Project kick-off: one-hand cutter for plastic pipe

Plumbers and irrigation fitters cut plastic pipe all day, often up a ladder or in a trench, with one hand on the pipe. A saw leaves burrs and needs both hands. We want a hand-squeezed cutter that does the job with the other. Plan for 50,000 a year.

**What it must do**
- Cut PVC, PP, PE and PEX pipe from 16 mm up to 1 1/4 inch pipe, which is 42.2 mm outside.
- Finish the largest pipe in no more than 15 squeezes.
- Open no wider than 100 mm across the middle of the grips between squeezes, so that smaller hands can reach.
- Cut square to within 1.5 mm across a 40 mm pipe, for push-fit joints.
- Let the user back out of a half-finished cut without tools.
- Lock shut for the toolbox, with the cutting edge covered.

**What it must stand**
- A strong user squeezes with 300 N at the middle of the grip. Nothing may bend for good or break.
- Rain, grit and weeks in a wet van must not stop it working.

**Size and service**
- At most 260 mm long when shut, and under 420 g, since it is carried on a belt.
- A dealer must be able to change the blade with ordinary hand tools.

**Money and making**
- Factory cost: 8 euros at most, for a shelf price near 30. A piece that can be bought off the shelf or left out beats one that needs its own tooling.
- We are a hand-tool maker. Our toolroom can look after dies and moulds with one slide each, not more.
- Assembly is by hand at a bench. There is no riveting or pressing line to spare.

The designer's answer:

## How much force one hand can bring to the pipe

The brief fixes the hand: 300 N at mid-grip, a span of 100 mm at most. I put mid-grip 100 mm from the handle's pivot. Shut, the grips measure 44 mm across, so the hand has 56 mm of travel, or 32° of handle.

To let a 42.2 mm pipe in and then pass right through it, the blade turns 92° about a pivot 34 mm from the pipe's centre. A plain shear that does this in one squeeze has a leverage of (32/92) × (100/34), about 1. That gives 300 N at the pipe, and I expect thick PVC to ask for 1 to 2 kN. The length limit allows only 30 mm more handle, which doesn't close the gap.

So the blade must advance in steps. A ratchet pushes it one tooth at each squeeze.

## Choosing the step

Few squeezes and high leverage pull against each other. Eight squeezes need steps of 11.5° and leave a leverage of about 6. I choose 7.2°, which takes 13 squeezes and leaves two in hand. The handle's working stroke of 24° turns the blade 8.3°, so the average leverage is (24/8.3) × (100/34) = 8.5, or 2.5 kN at the pipe.

The handle rests 27° open. Mid-grip is then 90 mm across.

## Following 300 N through the tool

Near the end of a stroke the drive pawl's line of push passes 10 mm from the handle shaft:

- pawl: 300 × 100 / 10 = 3 kN
- blade moment: 3 kN × just under 36 mm, about 107 N m
- pipe: 107 / 0.034 = 3.1 kN
- blade pivot: 3 + 3.1, about 6.1 kN, since both push the same way

These four figures size the works.

## A case that takes 6 kN and stays light

The case carries the cradle, the pivot and the fixed handle. Each cheek takes 3.05 kN on about 7 mm of a 6 mm bore, or 73 MPa. Glass-filled nylon would creep at that, above all when wet. Zinc casts well but is 2.4 times as dense as aluminium. The castings are more than half of the tool's mass, so zinc would pass 420 g by a wide margin. Pressed steel cheeks are strong enough, but each spring post, arbor, roller seat and stop would become a separate piece, against the cost aim.

I choose die-cast aluminium A380 in two halves that meet at the blade's mid-plane. Everything inside opens toward the parting, so neither die needs a slide. Walls are 2.3 mm with 1.8 mm ribs, and draft is 1.5° outside and mostly 2 to 3° inside. Bores are drilled and reamed from the parting face, and the pivot bolt and a 6 mm dowel register the halves. Powder coat keeps the rain off; the fits are masked.

The moving handle is cast in the same alloy. Its channel takes the one slide allowed. Its nose is 16.8 mm wide in a 17.4 mm bay.

## The blade

The blade is O1 tool steel, 2.9 mm thick, hardened to about 57 HRC. A V-shaped edge lets its point pierce the wall before the flanks widen the cut. Long facets thin it toward the edge, and a hone of 12° a side finishes it. Shut, the edge lies 0.8 mm below the lowest point of the cradle, inside the jaw's slot. That finishes the cut and covers the edge.

The throat behind the edge carries the cutting moment, so it is a curve of 7.5 mm radius, and facet and hone run out in radii of 1 and 2 mm instead of square notches.

It is blanked from strip, shaved on teeth and throat, hardened, then ground on faces, bore and bevels. The tooth roots are rounded to 1 mm.

For a square cut the slot is 3.2 mm wide, which leaves 0.3 mm of side play before paint. The pivot screw seats on the end of the bolt, which is 0.5 mm longer than the bare case between its seats, so tightening cannot pinch the blade.

## Two pawls, and no release button

The drive pawl turns on a pin 13 mm from the handle shaft. The holding pawl turns on the shaft itself and keeps the blade in place while the hand opens. Their noses meet the teeth about 30° apart, so the arc has 18 teeth for 13 steps. Each pawl is two cheeks that straddle the blade, joined by a wedge with a nose of 0.95 mm radius. Metal injection moulding in 42CrMo4 makes that shape with one slide.

To back out, a button would need its own lever, spring and opening in the case. Instead the user spreads the handles. Beyond the rest position the handle's floor tips the drive pawl, and from 35.5° two ledges in its nose lift the holding pawl. The blade spring then throws the blade open until its curved slot meets the stop pin. The price is a second hand, and a stiff rest spring that marks where normal opening ends. Pulling through it takes about 9 N at the grip.

## Shutting and locking

After the last tooth comes a plain ramp, so further pumping repeats the last step and the handles can always be shut. A horn on the handle's nose stops on lugs in the case. The nylon latch hooks under a peg on the handle, and a squeeze moves the peg away from the hook's lip, so the latch never carries 300 N.

## Bought pieces and grips

The handle shaft and stop pin are standard needle rollers, 5 × 23.8 and 4 × 15.8 mm, trapped in blind seats. They need no heads, clips or machining. The dowel, screws, clip, washer and O-ring are standard too. The five torsion springs are coiled from spring wire. The TPE grips snap on by hand.

## Putting it together

1. Fit the latch to the front half, with its O-ring, washer and screw from inside. Add the pivot bolt, blade spring, stop pin and dowel.
2. In the handle, fit the drive spring and pawl, the pin and its clip, the holding spring and pawl, the shaft and the blade.
3. Lower this group into the front half with the blade open, and add the handle spring.
4. Set the rest spring in the rear half and close the case.
5. Drive three M4 screws, one M3 and the pivot screw. Press on the grips and glue on the badge.

## Check against the brief

- **Pipe of 16 to 42.2 mm:** the opening is met, as the open blade's point stands 21.9 mm from the centre of the largest pipe, whose radius is 21.1 mm; cutting force in each plastic is to be tested.
- **15 squeezes:** 13 as drawn. The stroke passes the tooth by only 1.1°, so a lazy squeeze may not catch. That is 0.7 mm at the teeth, and whether it outlasts the play in pins and pawls and the flex under load must still be worked out.
- **Span of 100 mm:** met, 90 mm.
- **Square cut:** to be tested.
- **Backing out:** to be tested. The pawls let go of the blade, but its spring may not open it fully against friction, and a blade pinched by the pipe needs a harder pull.
- **Locks shut, edge covered:** met. Only the latch holds the last step; without it the blade eases back.
- **300 N:** missed locally. I estimate up to 300 MPa at sharp corners of the castings, against a yield of 160, so these spots will bed in. The brief rules that out, so these corners must be reshaped to stay below yield at 300 N before the dies are ordered. The model still has the sharp corners. The blade's throat, at an estimated 1200 MPa against a strength of about 2000, is to be tested, also for fatigue. The pivot bolt I estimate at over 900 MPa in bending. Quenched and tempered 42CrMo4 is only sure of a yield of 900, so the bolt needs a harder temper or a thicker shank before release.
- **Rain and grit:** to be tested. The pieces are coated or greased, but nothing is sealed.
- **260 mm and 420 g:** met, 230 mm and 370 g.
- **Blade change:** met with two cross-head screwdrivers, one for M4 and one for M3, after peeling off the upper grip. Five springs make it fiddly.
- **8 euros:** not costed, so still open; pieces, tooling and bench time must be priced at 50,000 a year before any tool is ordered. Cast-in posts, bought rollers and the missing button serve it.
- **One slide per tool:** met: none for the case halves, latch and badge, one each for the handle and pawls; the soft grips strip off a single core.
- **Hand assembly:** met; nothing is riveted or needs a press.

One more weak spot: a handle let go from shut can swing past its rest, and an unloaded blade may then skip a tooth. The swing has to be worked out against the rest spring, which must be stiffened if the handle can reach 35.5°.

design.py (build123d, millimetres) builds the pieces and their assembly, and ends with product, the parts list, where each made piece names the folder of its shop programs. Its other words: bodies: what moves as one, the first standing still; joins: how the copies of a body hold; joints: a tree, each at 0 in the pose drawn; stops: copies that meet at the end of a range; followers: pushed along until they touch; springs: their two ends; order: each copy with the way it comes from, and how far; show: about six seconds of the product at work; stands: false if it is held, hung or bolted down; yearly: how many are made in a year; spec: the ratings, loads, sizes and flows of such a product.

FILE: design.py
"""Ratcheting cutter for plastic pipe to 42 mm, shut and latched.

Pieces are drawn in one layout: origin on the blade pivot, x along the handles,
y up, z out of the front face. Angles are anticlockwise, seen from the front.
"""
from functools import cache
from math import atan2, cos, degrees, dist, radians, sin, tan

from build123d import *


def polar(r, angle, centre=(0, 0)):
    return (centre[0] + r * cos(radians(angle)), centre[1] + r * sin(radians(angle)))


def turned(point, angle, centre=(0, 0)):
    return polar(dist(point, centre), bearing(centre, point) + angle, centre)


def bearing(start, end):
    return degrees(atan2(end[1] - start[1], end[0] - start[0]))


# Axes
PIVOT, PIVOT_HEX, HEX_ANGLE = (0, 0), 8, 22
PIVOT_D, PIVOT_HEAD, PIVOT_SEAT, PIVOT_THREAD = 6, 2.7, 9, 6.1
PIVOT_L = 2 * PIVOT_SEAT + 0.5  # the screw seats on the bolt's end and cannot pinch the blade
SHAFT, SHAFT_D, SHAFT_L = (15.5, -38.6), 5, 23.8  # a DIN 5402 needle roller
PIN, PIN_HEAD_D, PIN_HEAD, PIN_RIM, PIN_SINK_D, PIN_SEAT = (27.5, -33.5), 6, 1.6, 0.6, 6.5, 11  # the head lies in a shallow recess
PIN_D, PIN_L, GROOVE, GROOVE_D, GROOVE_W = 4, 25, 23, 3.2, 0.65  # for a DIN 6799 clip
STOP_R, STOP_ANGLE, STOP_D, STOP_L = 21, -22, 4, 15.8  # a DIN 5402 needle roller
STOP = polar(STOP_R, STOP_ANGLE)
DOWEL, DOWEL_L, DOWEL_DEPTH, DOWEL_DRILLED = (-42, -31), 10, 5.5, 6.1  # ISO 2338, as thick as the pivot bolt; the two register the halves
LATCH, PEG, PEG_D = (36.4, 4.2), (39.2, -12.4), 3.2
PEG_FOOT_D, PEG_TOP = 5.6, 16
GROUND_PLAY, PLAY, LEAD_IN, REAM_STOCK = 0.05, 0.1, 0.4, 0.2

# Travel from the latched position
BLADE_OPEN, BLADE_SHUT = -92, 2.5
HANDLE_SPREAD, HANDLE_RELEASE, HANDLE_REST, HANDLE_SHUT = -50, -35.5, -27, 3  # from HANDLE_RELEASE on, the holding pawl is lifted
HANDLE_BITE, STROKE, HALF_STROKE, OVERRUN = -24, 8.3, 3.8, 0.8  # where the drive pawl takes a tooth; the blade's turn to the latch from there and from halfway, and on to the stop
LATCH_OPEN, LATCH_SPARE = -47, 1.5  # the hook has room for a squeeze so far past the handle's stop

# Body halves; outlines are (x, y, corner radius)
HALF = 13.5
WALL, RIB, EDGE_R, ROOT_FILLET, DRAFT, CORE_DRAFT = 2.3, 1.8, 1, 0.6, 1.5, 3
NECK, SIDE_TAPER = 41.5, 0.03
CRADLE = [(-4.5, 3.5, 35), (-33.5, -20, 13), (-57, -0.5, 40)]  # takes 1 1/4 inch pipe, 42.2 outside
HEAD = [(-75.5, 14, 2), (-65, -24.8, 4), (-13.8, -51.3, 6), (20.7, -45.7, 5.5), (25, -18.5, 70), (34.8, 2, 4), (44, 0, 0),
        (44, 23.2, 0), (35.5, 29, 30), (26.5, 37.5, 4), (-4, 27.8, 2), *CRADLE, (-60.8, 18.5, 2.5)]
DISH, DISH_DEPTH, DISH_SLOPE = [(-82, 40, 0), (-60.2, -20.6, 11), (-3.9, -45.2, 0), (16.3, 50, 0)], 3.5, 9.3
PANEL, PANEL_DEPTH, PANEL_SLOPE = [(-1.4, -56, 0), (10.2, -56, 0), (20.2, -9.4, 0), (7.2, -13.6, 4)], 1.5, 2.6
BROW, BROW_ANGLE, BROW_SLOPE = (7.1, 8.3), 17, 8
TEMPLE, TEMPLE_ANGLE, TEMPLE_SLOPE = (34, 16), 20, 6
# Fixed handle: x, underside, top, half width, top radius
FIXED_HANDLE = [(48, -0.9, 21.1, 12.6, 3.5), (56, -2.5, 17.1, 11.9, 6.5), (68, -4.4, 13.7, 11.4, 8.5), (84, -6.2, 12.2, 11.3, 9),
                (102, -7.2, 11.5, 11.3, 9), (120, -7.3, 10.5, 11.2, 9), (138, -6.5, 8.7, 10.9, 8.5), (154, -5.1, 6.4, 10.5, 8)]
FIXED_TAIL = [(30, -12, 0), (146, -12, 0), (152.6, -4.5, 2), (151, 6.3, 2), (140, 14, 0), (130, 40, 0), (30, 40, 0)]
SPINE = [(40, -12, 0), (150.3, -12, 0), (149, 5, 0), (112, 9.2, 300), (68, 10.3, 50), (40, 21.5, 0)]
SPINE_HALF, SPINE_R = 9, 6.8
SPINE_POCKET = [(52, 0.7, 3), (70, -2.6, 150), (105, -5.2, 300), (146, -3.6, 3), (146, 3.1, 3),
                (111, 6.9, 300), (67.5, 8, 30), (43.5, 17.7, 3), (43.5, 9, 3), (49, 5, 0)]
SLOT, BAY, BAY_STOP = 1.6, 8.7, 5.2  # half widths for blade, handle nose and pawls
SLOT_R, SLOT_JAW_R, SLOT_FLOOR = 38.7, 61, -20.5
NOSE_BAY = [(1.5, -54, 0), (30, -54, 0), (32, -19, 0), (18, -19, 0), (1.5, -34, 0)]
SEATS = [(PIVOT, PIVOT_D, SLOT, HALF), (DOWEL, PIVOT_D, 0, DOWEL_DEPTH), (SHAFT, SHAFT_D + PLAY, BAY, SHAFT_L / 2 + PLAY),
         (STOP, STOP_D + PLAY, SLOT, STOP_L / 2 + PLAY)]  # in each half: place, bore, mouth and floor
LATCH_BAY = [(28, -4, 0), (41.4, -4, 0), (41.4, 9.5, 1), (28, 9.5, 1)]
RIBS = [((-72, -2), (-55, 3)), ((-53, -24), (-46, -9)), ((-33, -15), (-33, -42)), ((-25, -46), (-21, -9)),
        (STOP, (20, 36)), ((-5, 19), (42, 19)), ((74, -7), (74, 14)), ((96, -8), (96, 14))]
PIVOT_RIBS = [((-7, 4), PIVOT, 6), (PIVOT, (3, 19), RIB), (PIVOT, STOP, RIB)]  # in the rear half
CHIN_SCREW = (-12.3, -41.3)  # its boss is the arbor of the handle spring
SCREWS, SCREW_L, SCREW_SEAT, SCREW_HOLE, SCREW_SINK = [(-53, -24), CHIN_SCREW, (49, 5)], 16, 8.5, 4.5, 8.8  # M4
TAIL_SCREW, TAIL_L, TAIL_SEAT, TAIL_HOLE, TAIL_SINK = (116, 2.7), 10, 5, 3.4, 6.2  # M3
SCREW_THREAD, TAIL_THREAD = SCREW_L - SCREW_SEAT + 1.1, TAIL_L - TAIL_SEAT + 0.8
BOSS_D, SMALL_BOSS_D, PIVOT_BOSS_D, DOWEL_BOSS_D, LATCH_BOSS_D = 8.6, 8, 11.6, 10, 11
SCREW_PADS, SHAFT_PAD_D, PIVOT_PAD_D, PIVOT_PAD, CHIN_PAD = (12.6, 15.5, 12.6), 26, 16, 7, 8.3
COIL_GROOVE = [(5.3, 0, 0), (7.7, 0, 0), (7.3, PIVOT_PAD + 0.1, 0.7), (5.6, PIVOT_PAD + 0.1, 0.7)]  # for the blade spring
REST_COIL, REST_BAY_D, REST_FLOOR = (-2.5, -17.8), 22, 8.5  # for the rest spring
REST_ARBOR, REST_ARBOR_D = polar(0.55, 90, REST_COIL), 15.4  # off centre by the coil's slack, which the legs take up
REST_LEG_BAY = [(4, -34, 0), (13.4, -34, 0), (13.4, -22, 0), (4, -22, 0)]  # shortens the rear lug
POST_D = 4.5  # the legs of the springs bear on posts: place, and distance of the top from the parting
FRONT_POSTS, REAR_POSTS = [((4.2, -11.8), SLOT), ((-2.6, -33.7), 5.5)], [((-1.4, -32.6), 5.5), ((-4, -45.8), 1.1)]
BADGE, BADGE_L, BADGE_W, BADGE_T, BADGE_SUNK = (11.2, 11.6), 25, 8.6, 1.5, 0.4
LATCH_RIB, LATCH_RIB_W, LATCH_RIB_H = ((25.4, -0.2), (33.4, 9)), 2.6, 1.2
PIP, PIP_D, PIP_H = (28.4, -6), 3.4, 0.6

# Moving handle
HANDLE_HALF, HANDLE_R, NOSE_HALF, CHANNEL = 11.5, 7.5, 8.4, 4.7
HANDLE_BELLY = [(36.5, -43.3, 0), (47, -29.6, 22), (90, -32.8, 300), (128, -32.8, 200), (153, -35.7, 0)]
HANDLE = [(23.8, -45.1, 0), *HANDLE_BELLY, (154.4, -27, 20), (154.4, -19.4, 0), (92, -17.6, 300), (37.5, -8, 7), (23.8, -29.5, 22)]
HORN_ANGLE, TOE_ANGLE, LEDGE_ANGLE, LEDGE_HALF = 70, 180, 184, 2.4  # the horn stops the squeeze; the toe lies between two springs, and stops the spread
NOSE = [(*polar(14.4, TOE_ANGLE, SHAFT), 2.3), (1.1, -43.8, 2.3), (6.4, -43, 3), (9, -46.4, 3), (16, -46.4, 10), (27, -44.5, 0), (28, -27, 0),
        *[(*polar(r, a, SHAFT), corner) for r, a, corner in ((17, HORN_ANGLE, 1), (7.7, HORN_ANGLE, 2.5), (10, 125, 5.3), (7.8, TOE_ANGLE, 3))]]
STOP_SHUT, STOP_SPREAD = HORN_ANGLE + HANDLE_SHUT, TOE_ANGLE + HANDLE_SPREAD
HANDLE_STOP = [(*polar(r, a, SHAFT), 0.8) for r, a in
               ((9.6, STOP_SHUT), (17.5, STOP_SHUT), (15.5, STOP_SPREAD), (9.3, STOP_SPREAD), (9.3, 100))]  # a lug in each cheek
HANDLE_FLOOR = [(21.5, -43.6, 0), (33.1, -41.4, 0.8), (33.4, -36, 0), (38, -35.4, 0), (43, -28.5, 0)]
HANDLE_POCKET = [(33, -27, 2), (42, -27, 4), (51, -18.3, 8), (82, -22.4, 200), (128, -22.7, 200),
                 (151.5, -25.5, 1.5), (153, 5, 0), (32, 5, 0)]

# Grips
GRIP_T, STUD_D, STUD_L, BARB_D, BARB_PLAY, BEAD_T = 2.2, 3.6, 4.4, 5, 0.3, 0.8
UPPER_GRIP = [(42.3, 30, 0), (48.5, 11.3, 14), (75, 1.2, 90), (115, -0.8, 300), (160, -0.9, 0), (160, 30, 0)]
LOWER_GRIP = [(41, -42, 0), (160, -42, 0), (160, -29.2, 0), (128, -25, 200), (82, -24.7, 200), (53, -20.5, 8)]
UPPER_STUDS = [(50, 19.6), (65, 14.1), (84, 12.2), (105, 11.3), (127, 9.8), (141, 8.3)]
LOWER_STUDS = [(56, -30.2), (78, -31.9), (100, -32.8), (122, -33), (144, -34.6)]
# Along each edge of a grip a bead snaps into a groove in the spine
UPPER_BEAD = [(52, -5, 0), (143, -5, 0), (143, 0.9, 1), (115, 1, 300), (75, 3, 90), (52, 11.8, 1)]
LOWER_BEAD = [(55, -15, 0), (55, -22.8, 1), (82, -26.5, 200), (128, -26.8, 200), (148, -29.4, 1), (148, -15, 0)]

# Blade
BLADE_T, SLOT_W = 2.9, 4.6
SLOT_SPARE = degrees((SLOT_W - STOP_D) / 2 / STOP_R)
SLOT_START, SLOT_SPAN = STOP_ANGLE - BLADE_SHUT + SLOT_SPARE, BLADE_SHUT - BLADE_OPEN - 2 * SLOT_SPARE
TIP_R, ROOT_R, TOOTH_R, GULLET_R = 38.6, 34.2, 0.7, 1  # saw teeth: where their sharp corners would lie, and how these are rounded
TOOTH_PITCH, FIRST_TOOTH = 7.2, 77
TEETH, LAST_ROOT_R, TAIL_R, LAST_RAMP = 18, 35.3, 37.3, 14.5  # a plain ramp follows the last tooth, so the last step repeats and the handles always shut
POINT, HEEL_ANGLE, BEVEL_W, BEVEL_RUN = (-20.5, -17), 45, 14, 19.5
EDGE_LAND, HONE_ANGLE, HONE_RUN, HEEL_L, THROAT_R = 0.9, 12, 15.5, 21.5, 7.5  # the keen edge ends before the throat, which carries the cut
BEVEL_R, HONE_R = 1, 2  # facet and hone run out in a radius, which leaves no notch in the throat
TOOTH_FACES = [FIRST_TOOTH - k * TOOTH_PITCH for k in reversed(range(TEETH))]
TOOTHED = [(LAST_ROOT_R if face == TOOTH_FACES[0] and r == ROOT_R else r, face, corner)
           for face in TOOTH_FACES for r, corner in ((ROOT_R, GULLET_R), (TIP_R, TOOTH_R))]
KNIFE = [(-1.5, 30.5, 5), (-2.2, 13.5, 1.6), (-7.8, 21.8, 4.5), (-60, 4.2, 9), (-57, POINT[1], 1.5), (*POINT, 0)]
THROAT = polar(HEEL_L, HEEL_ANGLE, POINT)
TAIL = [(15.5, -25.5, 8), (*polar(TAIL_R, TOOTH_FACES[0] - LAST_RAMP), TOOTH_R)]
BLADE = [*KNIFE, (*THROAT, THROAT_R), *TAIL, *[(*polar(r, a), corner) for r, a, corner in TOOTHED]]
HOOK_R, HOOK_ANGLE, HOOK_D, HOOK_L, HOOK_BEND = 12, 45, 3.7, 3.2, 1.5  # the bend in wire diameters

# Pawls, drawn about their own pins: two cheeks, joined by a wedge whose round nose rocks in the gullet of a tooth
PAWL_W, CHEEK_T, NOSE_R = 8.4, 1.3, 0.95
WEDGE = [(27, -1.8, 0), (4.5, -1.8, 2), (-5.2, 0, NOSE_R), (2.4, 1.4, 0), (2.4, 18, 0)]  # about the centre of the nose
DRIVE_HOLE, DRIVE_NOSE, DRIVE_ANGLE = 4.1, (-12.3, 14), -57.9
HOLD_HOLE, HOLD_NOSE, HOLD_SEATED, HOLD_ANGLE = 5.2, (-8.1, 6.1), -84, -89.4
HOLD_TAIL = LEDGE_ANGLE + HANDLE_RELEASE - HOLD_SEATED  # the face that lies flat on the handle's ledge
DRIVE_PAWL = [(-14.2, 15, 1.25), (-7.3, 16.2, 1), (3.6, 1.9, 3.3), (8.6, -4.6, 1.4), (-1.5, -3.5, 3.3), (-9.5, 3.8, 12)]
HOLD_PAWL = [(-9.6, 7.1, 1.2), (-3.4, 7.9, 1.5), (-3.4, 4, 0.3), (4, 4, 3.9), (4, -5.6, 3.9), (*polar(4.4, HOLD_TAIL), 0.4),
             (*polar(11, HOLD_TAIL), 0.6), (*polar(11, HOLD_TAIL - 18), 1.5), (-7.6, 0, 5)]

# Latch
LATCH_T, LATCH_R, LATCH_LIFT, LATCH_STUD_D, LATCH_BORE, LATCH_PAD_D = 5.5, 2, 0.35, 4.5, 4.7, 7.4
CLICK_W, CLICK_DEPTH, PILOT_D, PILOT_END, PEG_SEAT_D, RELIEF_W, RELIEF_DEPTH = 2.6, 1.3, 1.7, 0.5, 3.35, 4, 2.6
RING_CORD, RING_GAP, WASHER_T = 2, 1.6, 0.8  # an O-ring under the washer draws the latch onto its pad
LATCH_HOOK = [(32.3, 8.2, 3.5), (33.5, -18.2, 5), (42.2, -17.9, 0), (40.5, 5.2, 1.5), (37.2, 8.2, 0)]
LATCH_MOUTH = [(39, -13.2, 0), (44, -13.2, 0), (44, -8, 0), (38.3, -9.8, 0)]
LATCH_RELIEF = [(37, -12, 0), (44, -12, 0), (44, -6.6, 0), (37, -8.8, 0)]

# Torsion springs, wound left-handed: wire, coil radius, whole turns, direction and length of each leg, preload in degrees
SPRINGS = {
    "Blade spring": (1, 6.3, 4, (-117.9, 12), (69.5, 10.8), 130),
    "Drive spring": (0.7, 2.7, 5, (37.6, 13.5), (6.2, 9), 72),
    "Holding spring": (0.7, 3.05, 5, (0.6, 6.5), (-6.1, 9.5), 80),
    "Handle spring": (1.4, 5.8, 3, (-32.6, 15.6), (3.5, 8), 52),
    "Rest spring": (1.9, 9.5, 2, (10, 14.4), (-26.4, 15), 33),
}
COIL_GAP = 0.05


def outline(corners, z=0):
    with BuildSketch(Plane.XY.offset(z)) as sketch:
        with BuildLine():
            FilletPolyline(*[c[:2] for c in corners], radius=[c[2] for c in corners], close=True)
        make_face()
    return sketch.sketch


def drafted(sketch, start, end, draft):
    """A prism from z = start to z = end that narrows on its way."""
    prism = Solid.extrude(sketch.face(), (0, 0, abs(end - start)))
    prism = prism.draft(prism.faces().sort_by(Axis.Z)[1:-1], Plane.XY, draft)
    return Pos(Z=start) * (prism if end > start else prism.mirror(Plane.XY))


def peg(centre, d, start, end, draft=CORE_DRAFT):
    """A drafted round from z = start to z = end, d across at the end."""
    length = abs(end - start)
    cone = Solid.make_cone(d / 2 + length * tan(radians(draft)), d / 2, length)
    return Pos(*centre, start) * (cone if end > start else cone.mirror(Plane.XY))


def bore(centre, d, start, end):
    return Pos(*centre, min(start, end)) * Solid.make_cylinder(d / 2, abs(end - start))


def strip(a, b, width):
    with BuildSketch() as sketch:
        with Locations(Location(((a[0] + b[0]) / 2, (a[1] + b[1]) / 2), bearing(a, b))):
            SlotCenterToCenter(dist(a, b), width)
    return sketch.sketch


def rib(a, b, width=RIB, top=0):
    return drafted(strip(a, b, width), top, HALF, -2)


def rounded(corners, height, draft, radius, near):
    """A drafted prism whose rim is rounded along the run of edges nearest to a point."""
    with BuildPart() as prism:
        add(drafted(outline(corners), 0, height, draft))
        fillet(prism.faces().sort_by(Axis.Z)[-1].edges().sort_by_distance((*near, height))[0], radius)
    return prism.part


def flank_edges(faces):
    """The edges of those faces that stand upright but for their draft."""
    return faces.filter_by(lambda f: 0.01 < f.normal_at().Z < 0.1).edges()


def both_sides(half):
    return half + half.mirror(Plane.XY)


def brow_plane():
    return Plane(Pos(*BROW, HALF) * Rot(Z=BROW_ANGLE) * Rot(X=-BROW_SLOPE))


@cache
def facets():
    """What is taken off the flat cheek: the jaw's dish, the sunk panel and two slopes."""
    dishes = [drafted(outline(rim), HALF, HALF - depth, degrees(atan2(slope, depth)))
              for rim, depth, slope in ((DISH, DISH_DEPTH, DISH_SLOPE), (PANEL, PANEL_DEPTH, PANEL_SLOPE))]
    brow = brow_plane() * Pos(-10, -5) * Solid.make_box(60, 35, 10)
    temple = Pos(*TEMPLE, HALF) * Rot(Z=TEMPLE_ANGLE) * Rot(Y=TEMPLE_SLOPE) * Pos(-5, -30) * Solid.make_box(40, 65, 10)
    return [*dishes, brow, temple]


def handle_section(x, low, high, half, radius):
    lean = tan(radians(DRAFT))
    corners = [(low, 0, 0), (high, 0, 0), (high - half * lean, half - (high - low) * SIDE_TAPER, radius), (low + half * lean, half, EDGE_R)]
    return (Plane.YZ.offset(x) * outline(corners)).face()


def grip_zone(corners):
    return both_sides(drafted(outline(corners), 0, HALF, -DRAFT))


def bead_groove(corners, half):
    return drafted(outline(corners), half + 1, half - BEAD_T, CORE_DRAFT)


def studs(places, way, play=0):
    """Barbed studs that reach from a grip through the wall of its spine; way is 1 upward, -1 downward. With play, the room for them."""
    root, barb = GRIP_T - 1, BARB_D / 2 + play
    with BuildPart() as stud:
        with BuildSketch(Plane.XZ):
            Polygon((0, root), (STUD_D / 2, root), (STUD_D / 2, STUD_L), (barb, STUD_L),
                    (barb, STUD_L + 0.5 + 4 * play), (1.3, STUD_L + 2 + 4 * play), (0, STUD_L + 2 + 4 * play), align=None)
        revolve()
    return [Pos(*p) * Rot(X=-90 * way) * stud.part for p in places]


@cache
def body_form():
    """One half of the tool's body, with its grip."""
    with BuildPart() as head:
        add(drafted(outline(HEAD), 0, HALF, DRAFT))
        add(facets(), mode=Mode.SUBTRACT)
        flanks = head.faces().filter_by(lambda f: f.center().X < NECK + 1.5)
        fillet(flank_edges(flanks).filter_by(lambda e: e.bounding_box().min.Z > 1), EDGE_R)
        split(bisect_by=Plane.YZ.offset(NECK), keep=Keep.BOTTOM)
    with BuildPart() as form:
        loft([head.faces().sort_by(Axis.X)[-1], *[handle_section(*row) for row in FIXED_HANDLE]])
        add(drafted(outline(FIXED_TAIL), -1, HALF, DRAFT), mode=Mode.INTERSECT)
        add(head.part)
    return form.part


@cache
def upper_spine():
    return rounded(SPINE, SPINE_HALF, DRAFT, SPINE_R, (100, 10)) - bead_groove(UPPER_BEAD, SPINE_HALF)


@cache
def body_skin():
    with BuildPart() as skin:
        add(body_form())
        add(grip_zone(UPPER_GRIP) - upper_spine(), mode=Mode.SUBTRACT)
    return skin.part


@cache
def body_hollow():
    """The ribbed inside of a half, with the ways for blade, handle and grip studs."""
    dish, panel, brow = facets()[:3]
    with BuildPart() as hollow:
        inner = offset(outline([(x, y, r if r > WALL + 1 else 0) for x, y, r in HEAD]), -WALL, kind=Kind.INTERSECTION, mode=Mode.PRIVATE)
        add(drafted(inner, 0, HALF - WALL, CORE_DRAFT))
        add([Pos(Z=-WALL) * f for f in (Pos(0.5, 0.5) * dish, panel, brow)], mode=Mode.SUBTRACT)
        add(rounded(SPINE_POCKET, SPINE_HALF - WALL, CORE_DRAFT, 2.5, (100, 10)))
        add([rib(a, b) for a, b in RIBS], mode=Mode.SUBTRACT)
        add([peg(p, BOSS_D, HALF, 0) for p in SCREWS], mode=Mode.SUBTRACT)
        add([peg(p, SMALL_BOSS_D, HALF, 0) for p in (STOP, TAIL_SCREW)], mode=Mode.SUBTRACT)
        fillet(flank_edges(hollow.faces()).filter_by(lambda e: e.bounding_box().max.Z > 1), ROOT_FILLET)
        pads = [(PIVOT, PIVOT_BOSS_D, 0), (PIVOT, PIVOT_PAD_D, PIVOT_PAD), (DOWEL, DOWEL_BOSS_D, 0), (SHAFT, SHAFT_PAD_D, BAY), (LATCH, LATCH_BOSS_D, BAY)]
        add([peg(p, d, HALF, z) for p, d, z in pads], mode=Mode.SUBTRACT)
        add([drafted(outline(bay), 0, BAY, CORE_DRAFT) for bay in (NOSE_BAY, LATCH_BAY)])
        add(drafted(outline(HANDLE_STOP), BAY_STOP, HALF, -DRAFT), mode=Mode.SUBTRACT)
        add(bore(PIVOT, 2 * SLOT_R, 0, SLOT))
        add(bore(PIVOT, 2 * SLOT_JAW_R, 0, SLOT) & Pos(-SLOT_JAW_R, SLOT_FLOOR) * Solid.make_box(SLOT_JAW_R, 50, SLOT))
        add(studs(UPPER_STUDS, -1, BARB_PLAY))
    return hollow.part


def posts(places):
    return [peg(p, POST_D, HALF, top, 2) for p, top in places]

@cache
def front_hollow():
    with BuildPart() as hollow:
        add(body_hollow())
        with BuildSketch(Plane.XZ):
            add(outline(COIL_GROOVE))
        revolve()
        add([*posts(FRONT_POSTS), peg(CHIN_SCREW, SCREW_PADS[1], HALF, CHIN_PAD)], mode=Mode.SUBTRACT)
    return hollow.part

@cache
def rear_hollow():
    core = peg(REST_ARBOR, REST_ARBOR_D - 2 * WALL - 1, 0, HALF)
    with BuildPart() as hollow:
        add(body_hollow())
        add([rib(*line, SLOT) for line in PIVOT_RIBS], mode=Mode.SUBTRACT)
        add([peg(p, d, HALF, SCREW_SEAT - WALL) for p, d in zip(SCREWS, SCREW_PADS)], mode=Mode.SUBTRACT)
        add([peg(REST_COIL, REST_BAY_D, 0, REST_FLOOR) - core, drafted(outline(REST_LEG_BAY), 0, BAY, CORE_DRAFT)])
        add([*posts(REAR_POSTS), peg(REST_ARBOR, REST_ARBOR_D, HALF, SLOT) - core], mode=Mode.SUBTRACT)
    return hollow.part


def drilled(centre, d, depth):
    return bore(centre, d, 0, depth) + Pos(*centre, depth) * Solid.make_cone(d / 2, 0, d / 2 * tan(radians(20)))


def tapped(centre, d, pitch, depth):
    """A thread at its major diameter, and the drilled hole below it."""
    return bore(centre, d, 0, depth) + drilled(centre, d - pitch, depth + 1.5 * pitch)


def seats():
    """The bores for bolt, dowel and rollers, each with a lead-in."""
    bores = [bore(p, d, 0, floor) + Pos(*p, mouth) * Solid.make_cone(d / 2 + LEAD_IN, d / 2, LEAD_IN) for p, d, mouth, floor in SEATS]
    return [*bores, drilled(DOWEL, PIVOT_D - REAM_STOCK, DOWEL_DRILLED)]


def front_marks():
    """What stands out of the front face, and what is sunk into it."""
    with BuildPart() as stop:
        add(drafted(strip(*LATCH_RIB, LATCH_RIB_W), HALF - 0.5, HALF + LATCH_RIB_H, 5))
        fillet(stop.faces().sort_by(Axis.Z)[-1].edges(), 0.6)
    pip_r = (PIP_D**2 / 4 + PIP_H**2) / (2 * PIP_H)
    pip = Pos(*PIP, HALF + PIP_H - pip_r) * Solid.make_sphere(pip_r, angle1=40)
    pad = peg(LATCH, LATCH_PAD_D, 0, HALF + LATCH_LIFT, DRAFT)
    hexagon = outline([(*polar((PIVOT_HEX + 0.4) / 3**0.5, HEX_ANGLE + 60 * k), 0) for k in range(6)])
    seat = badge_place() * drafted(badge_outline(0.15), 0, 2, -5)
    return [stop.part, pip, pad], [drafted(hexagon, PIVOT_SEAT, HALF + 1, -2), seat]


def front_holes():
    return [*seats(), bore(LATCH, LATCH_BORE, 0, HALF + 1), *[tapped(p, 4, 0.7, SCREW_THREAD) for p in SCREWS], tapped(TAIL_SCREW, 3, 0.5, TAIL_THREAD)]


def make_front_body():
    raised, sunk = front_marks()
    with BuildPart() as body:
        add(body_skin())
        add(raised)
        add(front_hollow(), mode=Mode.SUBTRACT)
        add(sunk + front_holes(), mode=Mode.SUBTRACT)
    return body.part


def counterbores():
    sinks = [(PIVOT, SCREW_SINK, PIVOT_SEAT), (TAIL_SCREW, TAIL_SINK, TAIL_SEAT), *[(p, SCREW_SINK, SCREW_SEAT) for p in SCREWS]]
    return [peg(p, d, HALF + 1, z) for p, d, z in sinks]


def rear_holes():
    return [*seats(), bore(TAIL_SCREW, TAIL_HOLE, 0, HALF), *[bore(p, SCREW_HOLE, 0, HALF) for p in SCREWS]]


def make_rear_body():
    with BuildPart() as body:
        add(body_skin())
        add(rear_hollow(), mode=Mode.SUBTRACT)
        add(counterbores() + rear_holes(), mode=Mode.SUBTRACT)
        mirror(about=Plane.XY, mode=Mode.REPLACE)
    return body.part


def handle_bar(inset):
    """The moving handle's front half with its round belly, less a skin."""
    return Pos(-inset, inset) * rounded(HANDLE, HANDLE_HALF - inset, DRAFT, HANDLE_R - inset, (100, -33))


def channel(corners, half, level):
    """A profile cut between walls that open upward; half is its half width at y = level."""
    lean = tan(radians(DRAFT))
    with BuildPart() as cut:
        with BuildSketch(Plane.YZ):
            Polygon(*[(y, side * (half + (y - level) * lean)) for y, side in ((-50, -1), (20, -1), (20, 1), (-50, 1))], align=None)
        extrude(amount=170)
        extrude(outline(corners), amount=HALF, both=True, mode=Mode.INTERSECT)
    return cut.part


@cache
def lower_spine():
    return both_sides(handle_bar(GRIP_T) - bead_groove(LOWER_BEAD, HANDLE_HALF - GRIP_T))


@cache
def handle_form():
    with BuildPart() as form:
        add(handle_bar(0))
        fillet(form.faces().sort_by(Axis.Z)[-1].edges().sort_by_distance((120, -18, HANDLE_HALF))[0], 0.8)
        mirror(about=Plane.XY)
    return form.part


@cache
def handle_skin():
    with BuildPart() as skin:
        add(handle_form())
        add(grip_zone(LOWER_GRIP) - lower_spine(), mode=Mode.SUBTRACT)
        add(both_sides(drafted(outline(NOSE), 0, NOSE_HALF, DRAFT)))
        add(peg(PIN, PIN_SINK_D, HALF, PIN_SEAT), mode=Mode.SUBTRACT)
        add(peg(PEG, PEG_D, HANDLE_HALF - 1, PEG_TOP, 1))
        add(Pos(*PEG, HANDLE_HALF) * Solid.make_cone(PEG_FOOT_D / 2, PEG_D / 2, HALF - HANDLE_HALF))
    return skin.part


@cache
def handle_hollow():
    """The channel, with the ledges and the step that tip the pawls off the teeth."""
    ledge = [(*polar(16, LEDGE_ANGLE, SHAFT), 0), (*polar(5.3, LEDGE_ANGLE, SHAFT), 0), (SHAFT[0] - 4.9, -50, 0)]
    rise = [(HANDLE_FLOOR[0][0] - 0.4, -50, 0), *HANDLE_FLOOR, (44, 15, 0), (0.2, 15, 0)]
    with BuildPart() as hollow:
        add(channel([*rise, *ledge], CHANNEL, SHAFT[1]))
        add(channel([*rise, (0.2, -50, 0)], LEDGE_HALF, SHAFT[1]))
        add(both_sides(handle_bar(GRIP_T + WALL)) & channel([(42, -40, 0), (160, -40, 0), (160, 15, 0), (40, 15, 0)], 6.7, -28))
        add(channel(HANDLE_POCKET, HANDLE_HALF - WALL - 0.4, -20))
        add(studs(LOWER_STUDS, 1, BARB_PLAY))
    return hollow.part


def make_handle():
    with BuildPart() as handle:
        add(handle_skin())
        add(handle_hollow(), mode=Mode.SUBTRACT)
        add([bore(SHAFT, SHAFT_D + PLAY, -HALF, HALF), bore(PIN, PIN_D, -HALF, HALF)], mode=Mode.SUBTRACT)
    return handle.part


def make_upper_grip():
    with BuildPart() as grip:
        add(both_sides(body_form() & grip_zone(UPPER_GRIP) - upper_spine()))
        add(studs(UPPER_STUDS, -1))
    return grip.part


def make_lower_grip():
    with BuildPart() as grip:
        add(handle_form() & grip_zone(LOWER_GRIP) - lower_spine())
        add(studs(LOWER_STUDS, 1))
    return grip.part


def bevel_cut(low, high, start, end, radius):
    """What is ground off along an edge, above the slope from low to high; the wheel's corner rounds its end."""
    with BuildPart() as cut:
        with BuildSketch(Plane.YZ.offset(start)):
            Polygon(low, high, (high[0], 2 * BLADE_T), (low[0], 2 * BLADE_T), align=None)
        extrude(amount=end - start)
        fillet(cut.faces().sort_by(Axis.X)[-1].edges().sort_by(Axis.Z)[0], radius)
    return cut.part


def make_blade():
    rise = (BLADE_T - EDGE_LAND) / 2 / BEVEL_W
    facet = [(-4, EDGE_LAND / 2 - 4 * rise), (BEVEL_W + 1, BLADE_T / 2 + rise)]
    hone = [polar(-1, HONE_ANGLE), polar(8, HONE_ANGLE)]
    with BuildPart() as blade:
        extrude(outline(BLADE), amount=BLADE_T / 2)
        with BuildSketch():
            SlotArc(Edge.make_circle(STOP_R, start_angle=SLOT_START, end_angle=SLOT_START + SLOT_SPAN), SLOT_W)
            Circle(PIVOT_D / 2)
            with Locations(polar(HOOK_R, HOOK_ANGLE)):
                Circle(HOOK_D / 2)
        extrude(amount=BLADE_T, mode=Mode.SUBTRACT)
        for slope, run, radius in ((facet, BEVEL_RUN, BEVEL_R), (hone, HONE_RUN, HONE_R)):
            for angle, start, end in ((0, -45, 5), (HEEL_ANGLE, -8, run)):
                add(Pos(*POINT) * Rot(Z=angle) * bevel_cut(*slope, start, end, radius), mode=Mode.SUBTRACT)
        mirror(about=Plane.XY)
    return blade.part


def pawl_slot(nose):
    """The room between a pawl's cheeks, open toward -x."""
    corners = [(nose[0] + x, nose[1] + y, r) for x, y, r in [*WEDGE, (-15, 18, 0), (-15, -25, 0), (27, -25, 0)]]
    tilt = Plane(Pos(Z=PAWL_W / 2 - CHEEK_T) * Rot(Y=0.3))
    return both_sides(split(extrude(outline(corners), amount=PAWL_W, dir=(0, 0, 1)), tilt, Keep.BOTTOM))


def pawl(corners, nose, hole):
    slot = pawl_slot(nose)
    with BuildPart() as part:
        with BuildSketch():
            add(outline(corners))
            Circle(hole / 2, mode=Mode.SUBTRACT)
        extrude(amount=PAWL_W / 2, both=True)
        add(slot, mode=Mode.SUBTRACT)
    return part.part


def make_drive_pawl():  # pushes the blade on by one tooth at each squeeze
    return pawl(DRIVE_PAWL, DRIVE_NOSE, DRIVE_HOLE)


def make_holding_pawl():  # holds the blade while the handle returns
    return pawl(HOLD_PAWL, HOLD_NOSE, HOLD_HOLE)


def spring_sweep(name):
    wire, radius, turns, first, last, preload = SPRINGS[name]
    return 360 * turns + (last[0] - first[0] - 180) % 360


def spring_legs(name):
    """Centre lines of the legs: the first runs into the front of the coil, the last leaves its back."""
    wire, radius, turns, first, last, preload = SPRINGS[name]
    start, end, length = polar(radius, first[0] + 90), polar(radius, last[0] - 90), (wire + COIL_GAP) * spring_sweep(name) / 360
    return Edge.make_line(polar(first[1], first[0], start), start), Pos(Z=-length) * Edge.make_line(end, polar(last[1], last[0], end))


def torsion_spring(name, hook=0):
    wire, radius, turns, (heading, _) = SPRINGS[name][:4]
    first, last = spring_legs(name)
    coil = Rot(Z=heading + 90) * Edge.make_helix(wire + COIL_GAP, -(last @ 0).Z, radius).mirror(Plane.XY)
    if hook:
        last = FilletPolyline(last @ 0, last @ 1, last @ 1 - (0, 0, hook), radius=HOOK_BEND * wire)
    with BuildPart() as spring:
        with BuildSketch(Plane(first @ 0, z_dir=first % 0)):
            Circle(wire / 2)
        sweep(path=Wire([first, coil, *last.edges()]), transition=Transition.TRANSFORMED)
    return spring.part


def make_blade_spring():  # throws the freed blade open; until the blade takes its hook, both legs lie on one post
    return torsion_spring("Blade spring", HOOK_L)


def make_drive_spring():  # keeps the drive pawl on the teeth
    return torsion_spring("Drive spring")


def make_holding_spring():  # keeps the holding pawl on the teeth
    return torsion_spring("Holding spring")


def make_handle_spring():  # opens the handle to its rest, then lies on a post; its hook stands on the rear half and keeps the coil off the blade
    return torsion_spring("Handle spring", HOOK_L)


def make_rest_spring():  # lies wound up between a rib and a post: it stops the handle at rest, and gives way only to a pull
    return torsion_spring("Rest spring")


def latch_form():
    with BuildPart() as form:
        add(rounded(LATCH_HOOK, LATCH_T, 2, LATCH_R, (33, -5)))
        add([peg(PEG, PEG_SEAT_D, LATCH_T, 0, 1), drafted(outline(LATCH_MOUTH), 0, LATCH_T, -1)], mode=Mode.SUBTRACT)
        add(peg(LATCH, LATCH_STUD_D, 0, BAY - RING_GAP - HALF - LATCH_LIFT, 0.5))
    return form.part


def latch_hollow():
    """The groove that clicks over the pip, the screw's pilot hole, and the room in which the peg rises clear of the lip."""
    with BuildPart() as groove:
        add(drafted(strip((LATCH[0] + 0.8, LATCH[1] - 5), turned(PIP, -LATCH_OPEN, LATCH), CLICK_W), 0, CLICK_DEPTH, CORE_DRAFT))
        fillet(groove.faces().sort_by(Axis.Z)[-1].edges(), 0.8)
    rooms = [strip(*[turned(PEG, a, SHAFT) for a in (0.8, HANDLE_SHUT + LATCH_SPARE)], RELIEF_W), outline(LATCH_RELIEF)]
    return [groove.part, bore(LATCH, PILOT_D, -HALF, PILOT_END), *[drafted(room, 0, RELIEF_DEPTH, 1) for room in rooms]]


def make_latch():
    with BuildPart() as latch:
        add(latch_form())
        add(latch_hollow(), mode=Mode.SUBTRACT)
    return latch.part


def badge_place():
    return brow_plane().location * Pos(*BADGE, -BADGE_SUNK)


def badge_outline(margin=0):
    with BuildSketch() as sketch:
        RectangleRounded(BADGE_L + 2 * margin, BADGE_W + 2 * margin, 0.8 + margin)
    return sketch.sketch


def make_badge():
    with BuildPart() as badge:
        add(drafted(badge_outline(), 0, BADGE_T, 3))
        fillet(badge.faces().sort_by(Axis.Z)[-1].edges(), 0.65)
    return badge.part


def bolt_profile(shank_r):
    """Half section of the pivot bolt before its head is trimmed."""
    top, corner = PIVOT_HEAD, PIVOT_HEX * 0.6
    return [(0, -PIVOT_L), (shank_r - 0.3, -PIVOT_L), (shank_r, 0.3 - PIVOT_L), (shank_r, 0),
            (corner, 0), (corner, top - 0.4), (PIVOT_HEX / 2, top), (0, top)]


def make_pivot_bolt():
    with BuildPart() as bolt:
        with BuildSketch(Plane.XZ):
            Polygon(*bolt_profile((PIVOT_D - GROUND_PLAY) / 2), align=None)
        revolve()
        with BuildSketch():
            RegularPolygon(PIVOT_HEX / 2, 6, major_radius=False)
        extrude(amount=PIVOT_L, both=True, mode=Mode.INTERSECT)
        add(Pos(Z=-PIVOT_L) * tapped(PIVOT, 4, 0.7, PIVOT_THREAD), mode=Mode.SUBTRACT)
    return bolt.part


def make_pawl_pin():
    r, groove = (PIN_D - GROUND_PLAY) / 2, GROOVE_D / 2
    with BuildPart() as pin:
        with BuildSketch(Plane.XZ):
            with BuildLine():
                Polyline((0, PIN_HEAD), (0, -PIN_L), (r - 0.3, -PIN_L), (r, 0.3 - PIN_L), (r, -GROOVE - GROOVE_W), (groove, -GROOVE - GROOVE_W),
                         (groove, -GROOVE), (r, -GROOVE), (r, 0), (PIN_HEAD_D / 2, 0), (PIN_HEAD_D / 2, PIN_RIM))
                TangentArc((0, PIN_HEAD), (PIN_HEAD_D / 2, PIN_RIM), tangent=(1, 0))
            make_face()
        revolve()
    return pin.part


def pan_screw(d, length, head_d, head_h):
    with BuildPart() as screw:
        add(bore(PIVOT, head_d, 0, head_h))
        fillet(screw.edges().sort_by(Axis.Z)[-1], head_h / 2)
        add(bore(PIVOT, d, -length, 0))
        with Locations((0, 0, head_h)):
            for angle in (0, 90):
                Box(head_d / 2, d / 5, head_h, rotation=(0, 0, angle), mode=Mode.SUBTRACT)
    return screw.part


def roller(d, length):
    with BuildPart() as pin:
        Cylinder(d / 2, length)
        fillet(pin.edges().filter_by(GeomType.CIRCLE), 0.2)
    return pin.part


def make_dowel():
    with BuildPart() as pin:
        add(bore(PIVOT, PIVOT_D, 0, DOWEL_L))
        chamfer(pin.edges().filter_by(GeomType.CIRCLE), 0.3)
    return pin.part


def make_washer():
    return bore(PIVOT, 8, 0, WASHER_T) - bore(PIVOT, 2.7, 0, WASHER_T)


def make_ring():
    return Solid.make_torus((LATCH_STUD_D + RING_CORD) / 2, RING_CORD / 2)


def make_clip():
    with BuildPart() as clip:
        with BuildSketch():
            Circle(3.5)
            Circle(GROOVE_D / 2, mode=Mode.SUBTRACT)
            Rectangle(4, 2.7, align=(Align.MIN, Align.CENTER), mode=Mode.SUBTRACT)
        extrude(amount=0.6)
    return clip.part


UPRIGHT = Pos(Z=51) * Plane.XZ.location
BACK = Rot(X=180)
SPRING_SEATS = {"Blade spring": (PIVOT, 6.4), "Drive spring": (PIN, 2), "Holding spring": (SHAFT, 2),
                "Handle spring": (CHIN_SCREW, 7.4), "Rest spring": (REST_COIL, -2.7)}


def at(point=PIVOT, z=0, angle=0):
    return UPRIGHT * Pos(*point, z) * Rot(Z=angle)

if __name__ == "__main__":
    housing_screw = pan_screw(4, SCREW_L, 8, 3.1)
    assembly = Compound(children=[
        at() * make_rear_body(),  # Rear body-1
        at() * make_front_body(),  # Front body-1
        at() * make_upper_grip(),  # Upper grip-1
        at() * make_handle(),  # Handle-1
        at() * make_lower_grip(),  # Lower grip-1
        at() * make_blade(),  # Blade-1
        at(PIN, 0, DRIVE_ANGLE) * make_drive_pawl(),  # Drive pawl-1
        at(SHAFT, 0, HOLD_ANGLE) * make_holding_pawl(),  # Holding pawl-1
        at(*SPRING_SEATS["Blade spring"]) * make_blade_spring(),  # Blade spring-1
        at(*SPRING_SEATS["Drive spring"]) * make_drive_spring(),  # Drive spring-1
        at(*SPRING_SEATS["Holding spring"]) * make_holding_spring(),  # Holding spring-1
        at(*SPRING_SEATS["Handle spring"]) * make_handle_spring(),  # Handle spring-1
        at(*SPRING_SEATS["Rest spring"]) * make_rest_spring(),  # Rest spring-1
        at(z=HALF + LATCH_LIFT) * make_latch(),  # Latch-1
        at() * badge_place() * make_badge(),  # Badge-1
        at(PIVOT, PIVOT_SEAT, HEX_ANGLE) * make_pivot_bolt(),  # Pivot bolt-1
        at(PIN, PIN_SEAT) * make_pawl_pin(),  # Pawl pin-1
        at(PIN, PIN_SEAT - GROOVE - GROOVE_W) * make_clip(),  # Clip-1
        at(SHAFT) * roller(SHAFT_D, SHAFT_L),  # Handle shaft-1
        at(STOP) * roller(STOP_D, STOP_L),  # Stop pin-1
        at(DOWEL, -DOWEL_L / 2) * make_dowel(),  # Dowel-1
        at(PIVOT, PIVOT_SEAT - PIVOT_L) * BACK * pan_screw(4, 5, 8, 3.1),  # Pivot screw-1
        *[at(p, -SCREW_SEAT) * BACK * housing_screw for p in SCREWS],  # Housing screw
        at(TAIL_SCREW, -TAIL_SEAT) * BACK * pan_screw(3, TAIL_L, 5.6, 2.4),  # Tail screw-1
        at(LATCH, BAY - RING_GAP / 2) * make_ring(),  # Latch ring-1
        at(LATCH, BAY - RING_GAP - WASHER_T) * make_washer(),  # Latch washer-1
        at(LATCH, BAY - RING_GAP - WASHER_T) * BACK * pan_screw(2.2, 6.5, 4, 1.6),  # Latch screw-1
    ])


def world(point, z=0):
    return [round(v, 3) for v in at(point, z).position]


def hinge(name, on, point, limits, **more):
    return {"name": name, "type": "hinge", "on": on, "moves": name, "at": world(point), "axis": FRONT, "range": limits, **more}


def spring_ends(name, first, last):
    legs = [at(*SPRING_SEATS[name]) * leg for leg in spring_legs(name)]
    return {"copy": f"{name}-1", "from": [first, list(legs[0] @ 0)], "to": [last, list(legs[1] @ 1)]}


def squeeze(end):
    """One return and one stroke of the handle, which leaves the blade at end."""
    held = max(end - STROKE, BLADE_OPEN)
    steps = [(HANDLE_BITE, held, 0.1), (HANDLE_REST, held, 0.03), (HANDLE_BITE, held, 0.03), (HANDLE_BITE / 2, end - HALF_STROKE, 0.09), (0, end, 0.09)]
    return [{"move": {"handle": handle, "blade": blade}, "seconds": seconds, "steady": True} for handle, blade, seconds in steps]


def made(name, material, finish, **more):
    return {name: {"folder": name.lower().replace(" ", "_"), "material": material, "finish": finish, **more}}


SILVER = "#c9cbcc paint"
FRONT, REAR, UP, DOWN = [0, -1, 0], [0, 1, 0], [0, 0, 1], [0, 0, -1]
product = {
    "name": "Ratcheting plastic pipe cutter, 42 mm",
    "yearly": 50000,
    "stands": False,
    "spec": {"size": [230, None, 88], "grams": 370, "loads": [{"on": "Handle-1", "newtons": 300, "way": UP, "at": world((115, -30))}]},  # a hard squeeze
    "pieces": {
        **made("Rear body", "aluminium A380", SILVER),
        **made("Front body", "aluminium A380", SILVER),
        **made("Handle", "aluminium A380", SILVER),
        **made("Upper grip", "TPE", "black plastic"),
        **made("Lower grip", "TPE", "black plastic"),
        **made("Latch", "PA6-GF30", "black plastic"),
        **made("Badge", "ABS", "black plastic"),
        **made("Blade", "tool steel O1", "steel"),
        **made("Drive pawl", "alloy steel 42CrMo4", "blackened steel"),
        **made("Holding pawl", "alloy steel 42CrMo4", "blackened steel"),
        **made("Pivot bolt", "alloy steel 42CrMo4", "blackened steel"),
        **made("Pawl pin", "alloy steel 42CrMo4", "nickel"),
        **made("Blade spring", "spring steel", "steel"),
        **made("Drive spring", "spring steel", "steel"),
        **made("Holding spring", "spring steel", "steel"),
        **made("Handle spring", "spring steel", "steel"),
        **made("Rest spring", "spring steel", "steel"),
        "Clip": {"bought": "DIN6799 3.2"},
        "Handle shaft": {"bought": "hardened needle roller DIN 5402 5 x 23.8", "material": "bearing steel 100Cr6", "finish": "steel", "grams": 3.7},
        "Stop pin": {"bought": "hardened needle roller DIN 5402 4 x 15.8", "material": "bearing steel 100Cr6", "finish": "steel", "grams": 1.6},
        "Dowel": {"bought": "ISO2338 6x10"},
        "Pivot screw": {"bought": "ISO7045 M4x5"},
        "Housing screw": {"bought": "ISO7045 M4x16"},
        "Tail screw": {"bought": "ISO7045 M3x10"},
        "Latch ring": {"bought": "ORING 4.5x2"},
        "Latch washer": {"bought": "wide washer ISO 7093 2.7 x 8 x 0.8", "material": "mild steel S235", "finish": "zinc steel", "grams": 0.3},
        "Latch screw": {"bought": "TAPPING 2.2x6.5"},
    },
    "bodies": {
        "frame": ["Rear body-1"],
        "handle": ["Handle-1", "Lower grip-1", "Pawl pin-1", "Clip-1", "Drive spring-1", "Holding spring-1"],
        "blade": ["Blade-1"],
        "drive pawl": ["Drive pawl-1"],
        "holding pawl": ["Holding pawl-1"],
        "latch": ["Latch-1", "Latch ring-1", "Latch washer-1", "Latch screw-1"],
    },
    "joins": [["Upper grip-1", "Front body-1", "snap"], ["Upper grip-1", "Rear body-1", "snap"], ["Lower grip-1", "Handle-1", "snap"],
              ["Badge-1", "Front body-1", "glue"], ["Clip-1", "Pawl pin-1", "snap"]],
    "joints": [
        # The O-ring draws the latch onto its pad for friction; swung aside, it also clicks over the pip
        hinge("latch", "frame", LATCH, [LATCH_OPEN, 0], after={"handle": HANDLE_SHUT}, holds_by=["Latch-1", "Front body-1"]),
        # A lever that is squeezed and falls back: the handle spring opens it, the rest spring stops it, the latch keeps it shut
        hinge("handle", "frame", SHAFT, [HANDLE_SPREAD, HANDLE_SHUT], after={"latch": LATCH_OPEN}, holds_by="hand"),
        hinge("blade", "frame", PIVOT, [BLADE_OPEN, BLADE_SHUT], after={"latch": LATCH_OPEN, "handle": HANDLE_SPREAD}),
        # Each pawl has the range that it works through; a finger could lift it further
        hinge("drive pawl", "handle", PIN, [-12, 42]),
        hinge("holding pawl", "frame", SHAFT, [-10, 6.5]),
    ],
    "followers": [
        {"joint": "drive pawl", "between": ["Drive pawl-1", "Blade-1", "Handle-1"], "toward": 1},
        {"joint": "holding pawl", "between": ["Holding pawl-1", "Blade-1", "Handle-1"], "toward": 1},
    ],
    "stops": [
        {"joint": "blade", "at": BLADE_OPEN, "between": ["Blade-1", "Stop pin-1"]},
        {"joint": "blade", "at": BLADE_SHUT, "between": ["Blade-1", "Stop pin-1"]},
        {"joint": "handle", "at": HANDLE_SPREAD, "between": ["Handle-1", "Front body-1"]},
        {"joint": "handle", "at": HANDLE_SHUT, "between": ["Handle-1", "Rear body-1"]},
        {"joint": "latch", "at": LATCH_OPEN, "between": ["Latch-1", "Front body-1"]},
    ],
    "springs": [
        spring_ends("Blade spring", "frame", "blade"),
        spring_ends("Drive spring", "drive pawl", "handle"),
        spring_ends("Holding spring", "holding pawl", "handle"),
        spring_ends("Handle spring", "handle", "frame"),  # its leg slides under the toe, and unwinds 24 degrees before it meets its post
        spring_ends("Rest spring", "frame", "handle"),  # the toe meets its leg only at HANDLE_REST, and winds it 25 degrees up to HANDLE_SPREAD
    ],
    "order": [
        {"put": ["Front body-1"]},
        {"put": ["Latch-1"], "from": FRONT, "travel": 15},
        {"put": ["Latch ring-1"], "from": REAR, "travel": 20},
        {"put": ["Latch washer-1"], "from": REAR, "travel": 20},
        {"put": ["Latch screw-1"], "from": REAR, "travel": 25},
        {"put": ["Pivot bolt-1"], "from": FRONT, "travel": 25},
        {"put": ["Blade spring-1", "Stop pin-1", "Dowel-1"], "from": REAR, "travel": 25},
        {"group": "works", "steps": [
            {"put": ["Handle-1"]},
            {"put": ["Drive spring-1"], "from": UP, "travel": 35},
            {"put": ["Drive pawl-1"], "from": UP, "travel": 35},
            {"put": ["Pawl pin-1"], "from": FRONT, "travel": 30},
            {"put": ["Clip-1"], "from": [-1, 0, 0], "travel": 10},
            {"put": ["Holding spring-1"], "from": [-1, 0, 2], "travel": 25},
            {"put": ["Holding pawl-1"], "from": [-0.4, 0, 1], "travel": 40},
            {"put": ["Handle shaft-1"], "from": FRONT, "travel": 30},
            {"put": ["Blade-1"], "from": [-1, 0, 0.6], "travel": 20}]},
        {"put": ["@works"], "from": REAR, "travel": 35},  # the blade, swung open, slides down the bolt and over the spring's hook
        {"put": ["Handle spring-1"], "from": REAR, "travel": 25},
        {"group": "rear", "steps": [
            {"put": ["Rear body-1"]},
            {"put": ["Rest spring-1"], "from": FRONT, "travel": 15}]},
        {"put": ["@rear"], "from": REAR, "travel": 30},
        {"put": ["Housing screw-1", "Housing screw-2", "Housing screw-3", "Tail screw-1", "Pivot screw-1"], "from": REAR, "travel": 25},
        {"put": ["Upper grip-1"], "from": UP, "travel": 25},
        {"put": ["Lower grip-1"], "from": DOWN, "travel": 25},
        {"put": ["Badge-1"], "from": FRONT, "travel": 10},
    ],
    "show": [
        {"move": {"handle": HANDLE_SHUT, "blade": OVERRUN}, "seconds": 0.3},
        {"move": {"latch": LATCH_OPEN}, "seconds": 0.5},
        {"move": {"handle": HANDLE_BITE, "blade": -STROKE}, "seconds": 0.4},
        {"move": {"handle": HANDLE_REST}, "seconds": 0.1},
        {"move": {"handle": HANDLE_SPREAD, "blade": -TOOTH_PITCH}, "seconds": 0.4},
        {"move": {"blade": BLADE_OPEN}, "seconds": 0.4},
        *[move for k in range(-12, 1) for move in squeeze(k * TOOTH_PITCH)],
        {"move": {"handle": HANDLE_SHUT, "blade": OVERRUN}, "seconds": 0.1},
        {"move": {"latch": 0}, "seconds": 0.4},
        {"move": {"handle": 0, "blade": 0}, "seconds": 0.2},
    ],
}
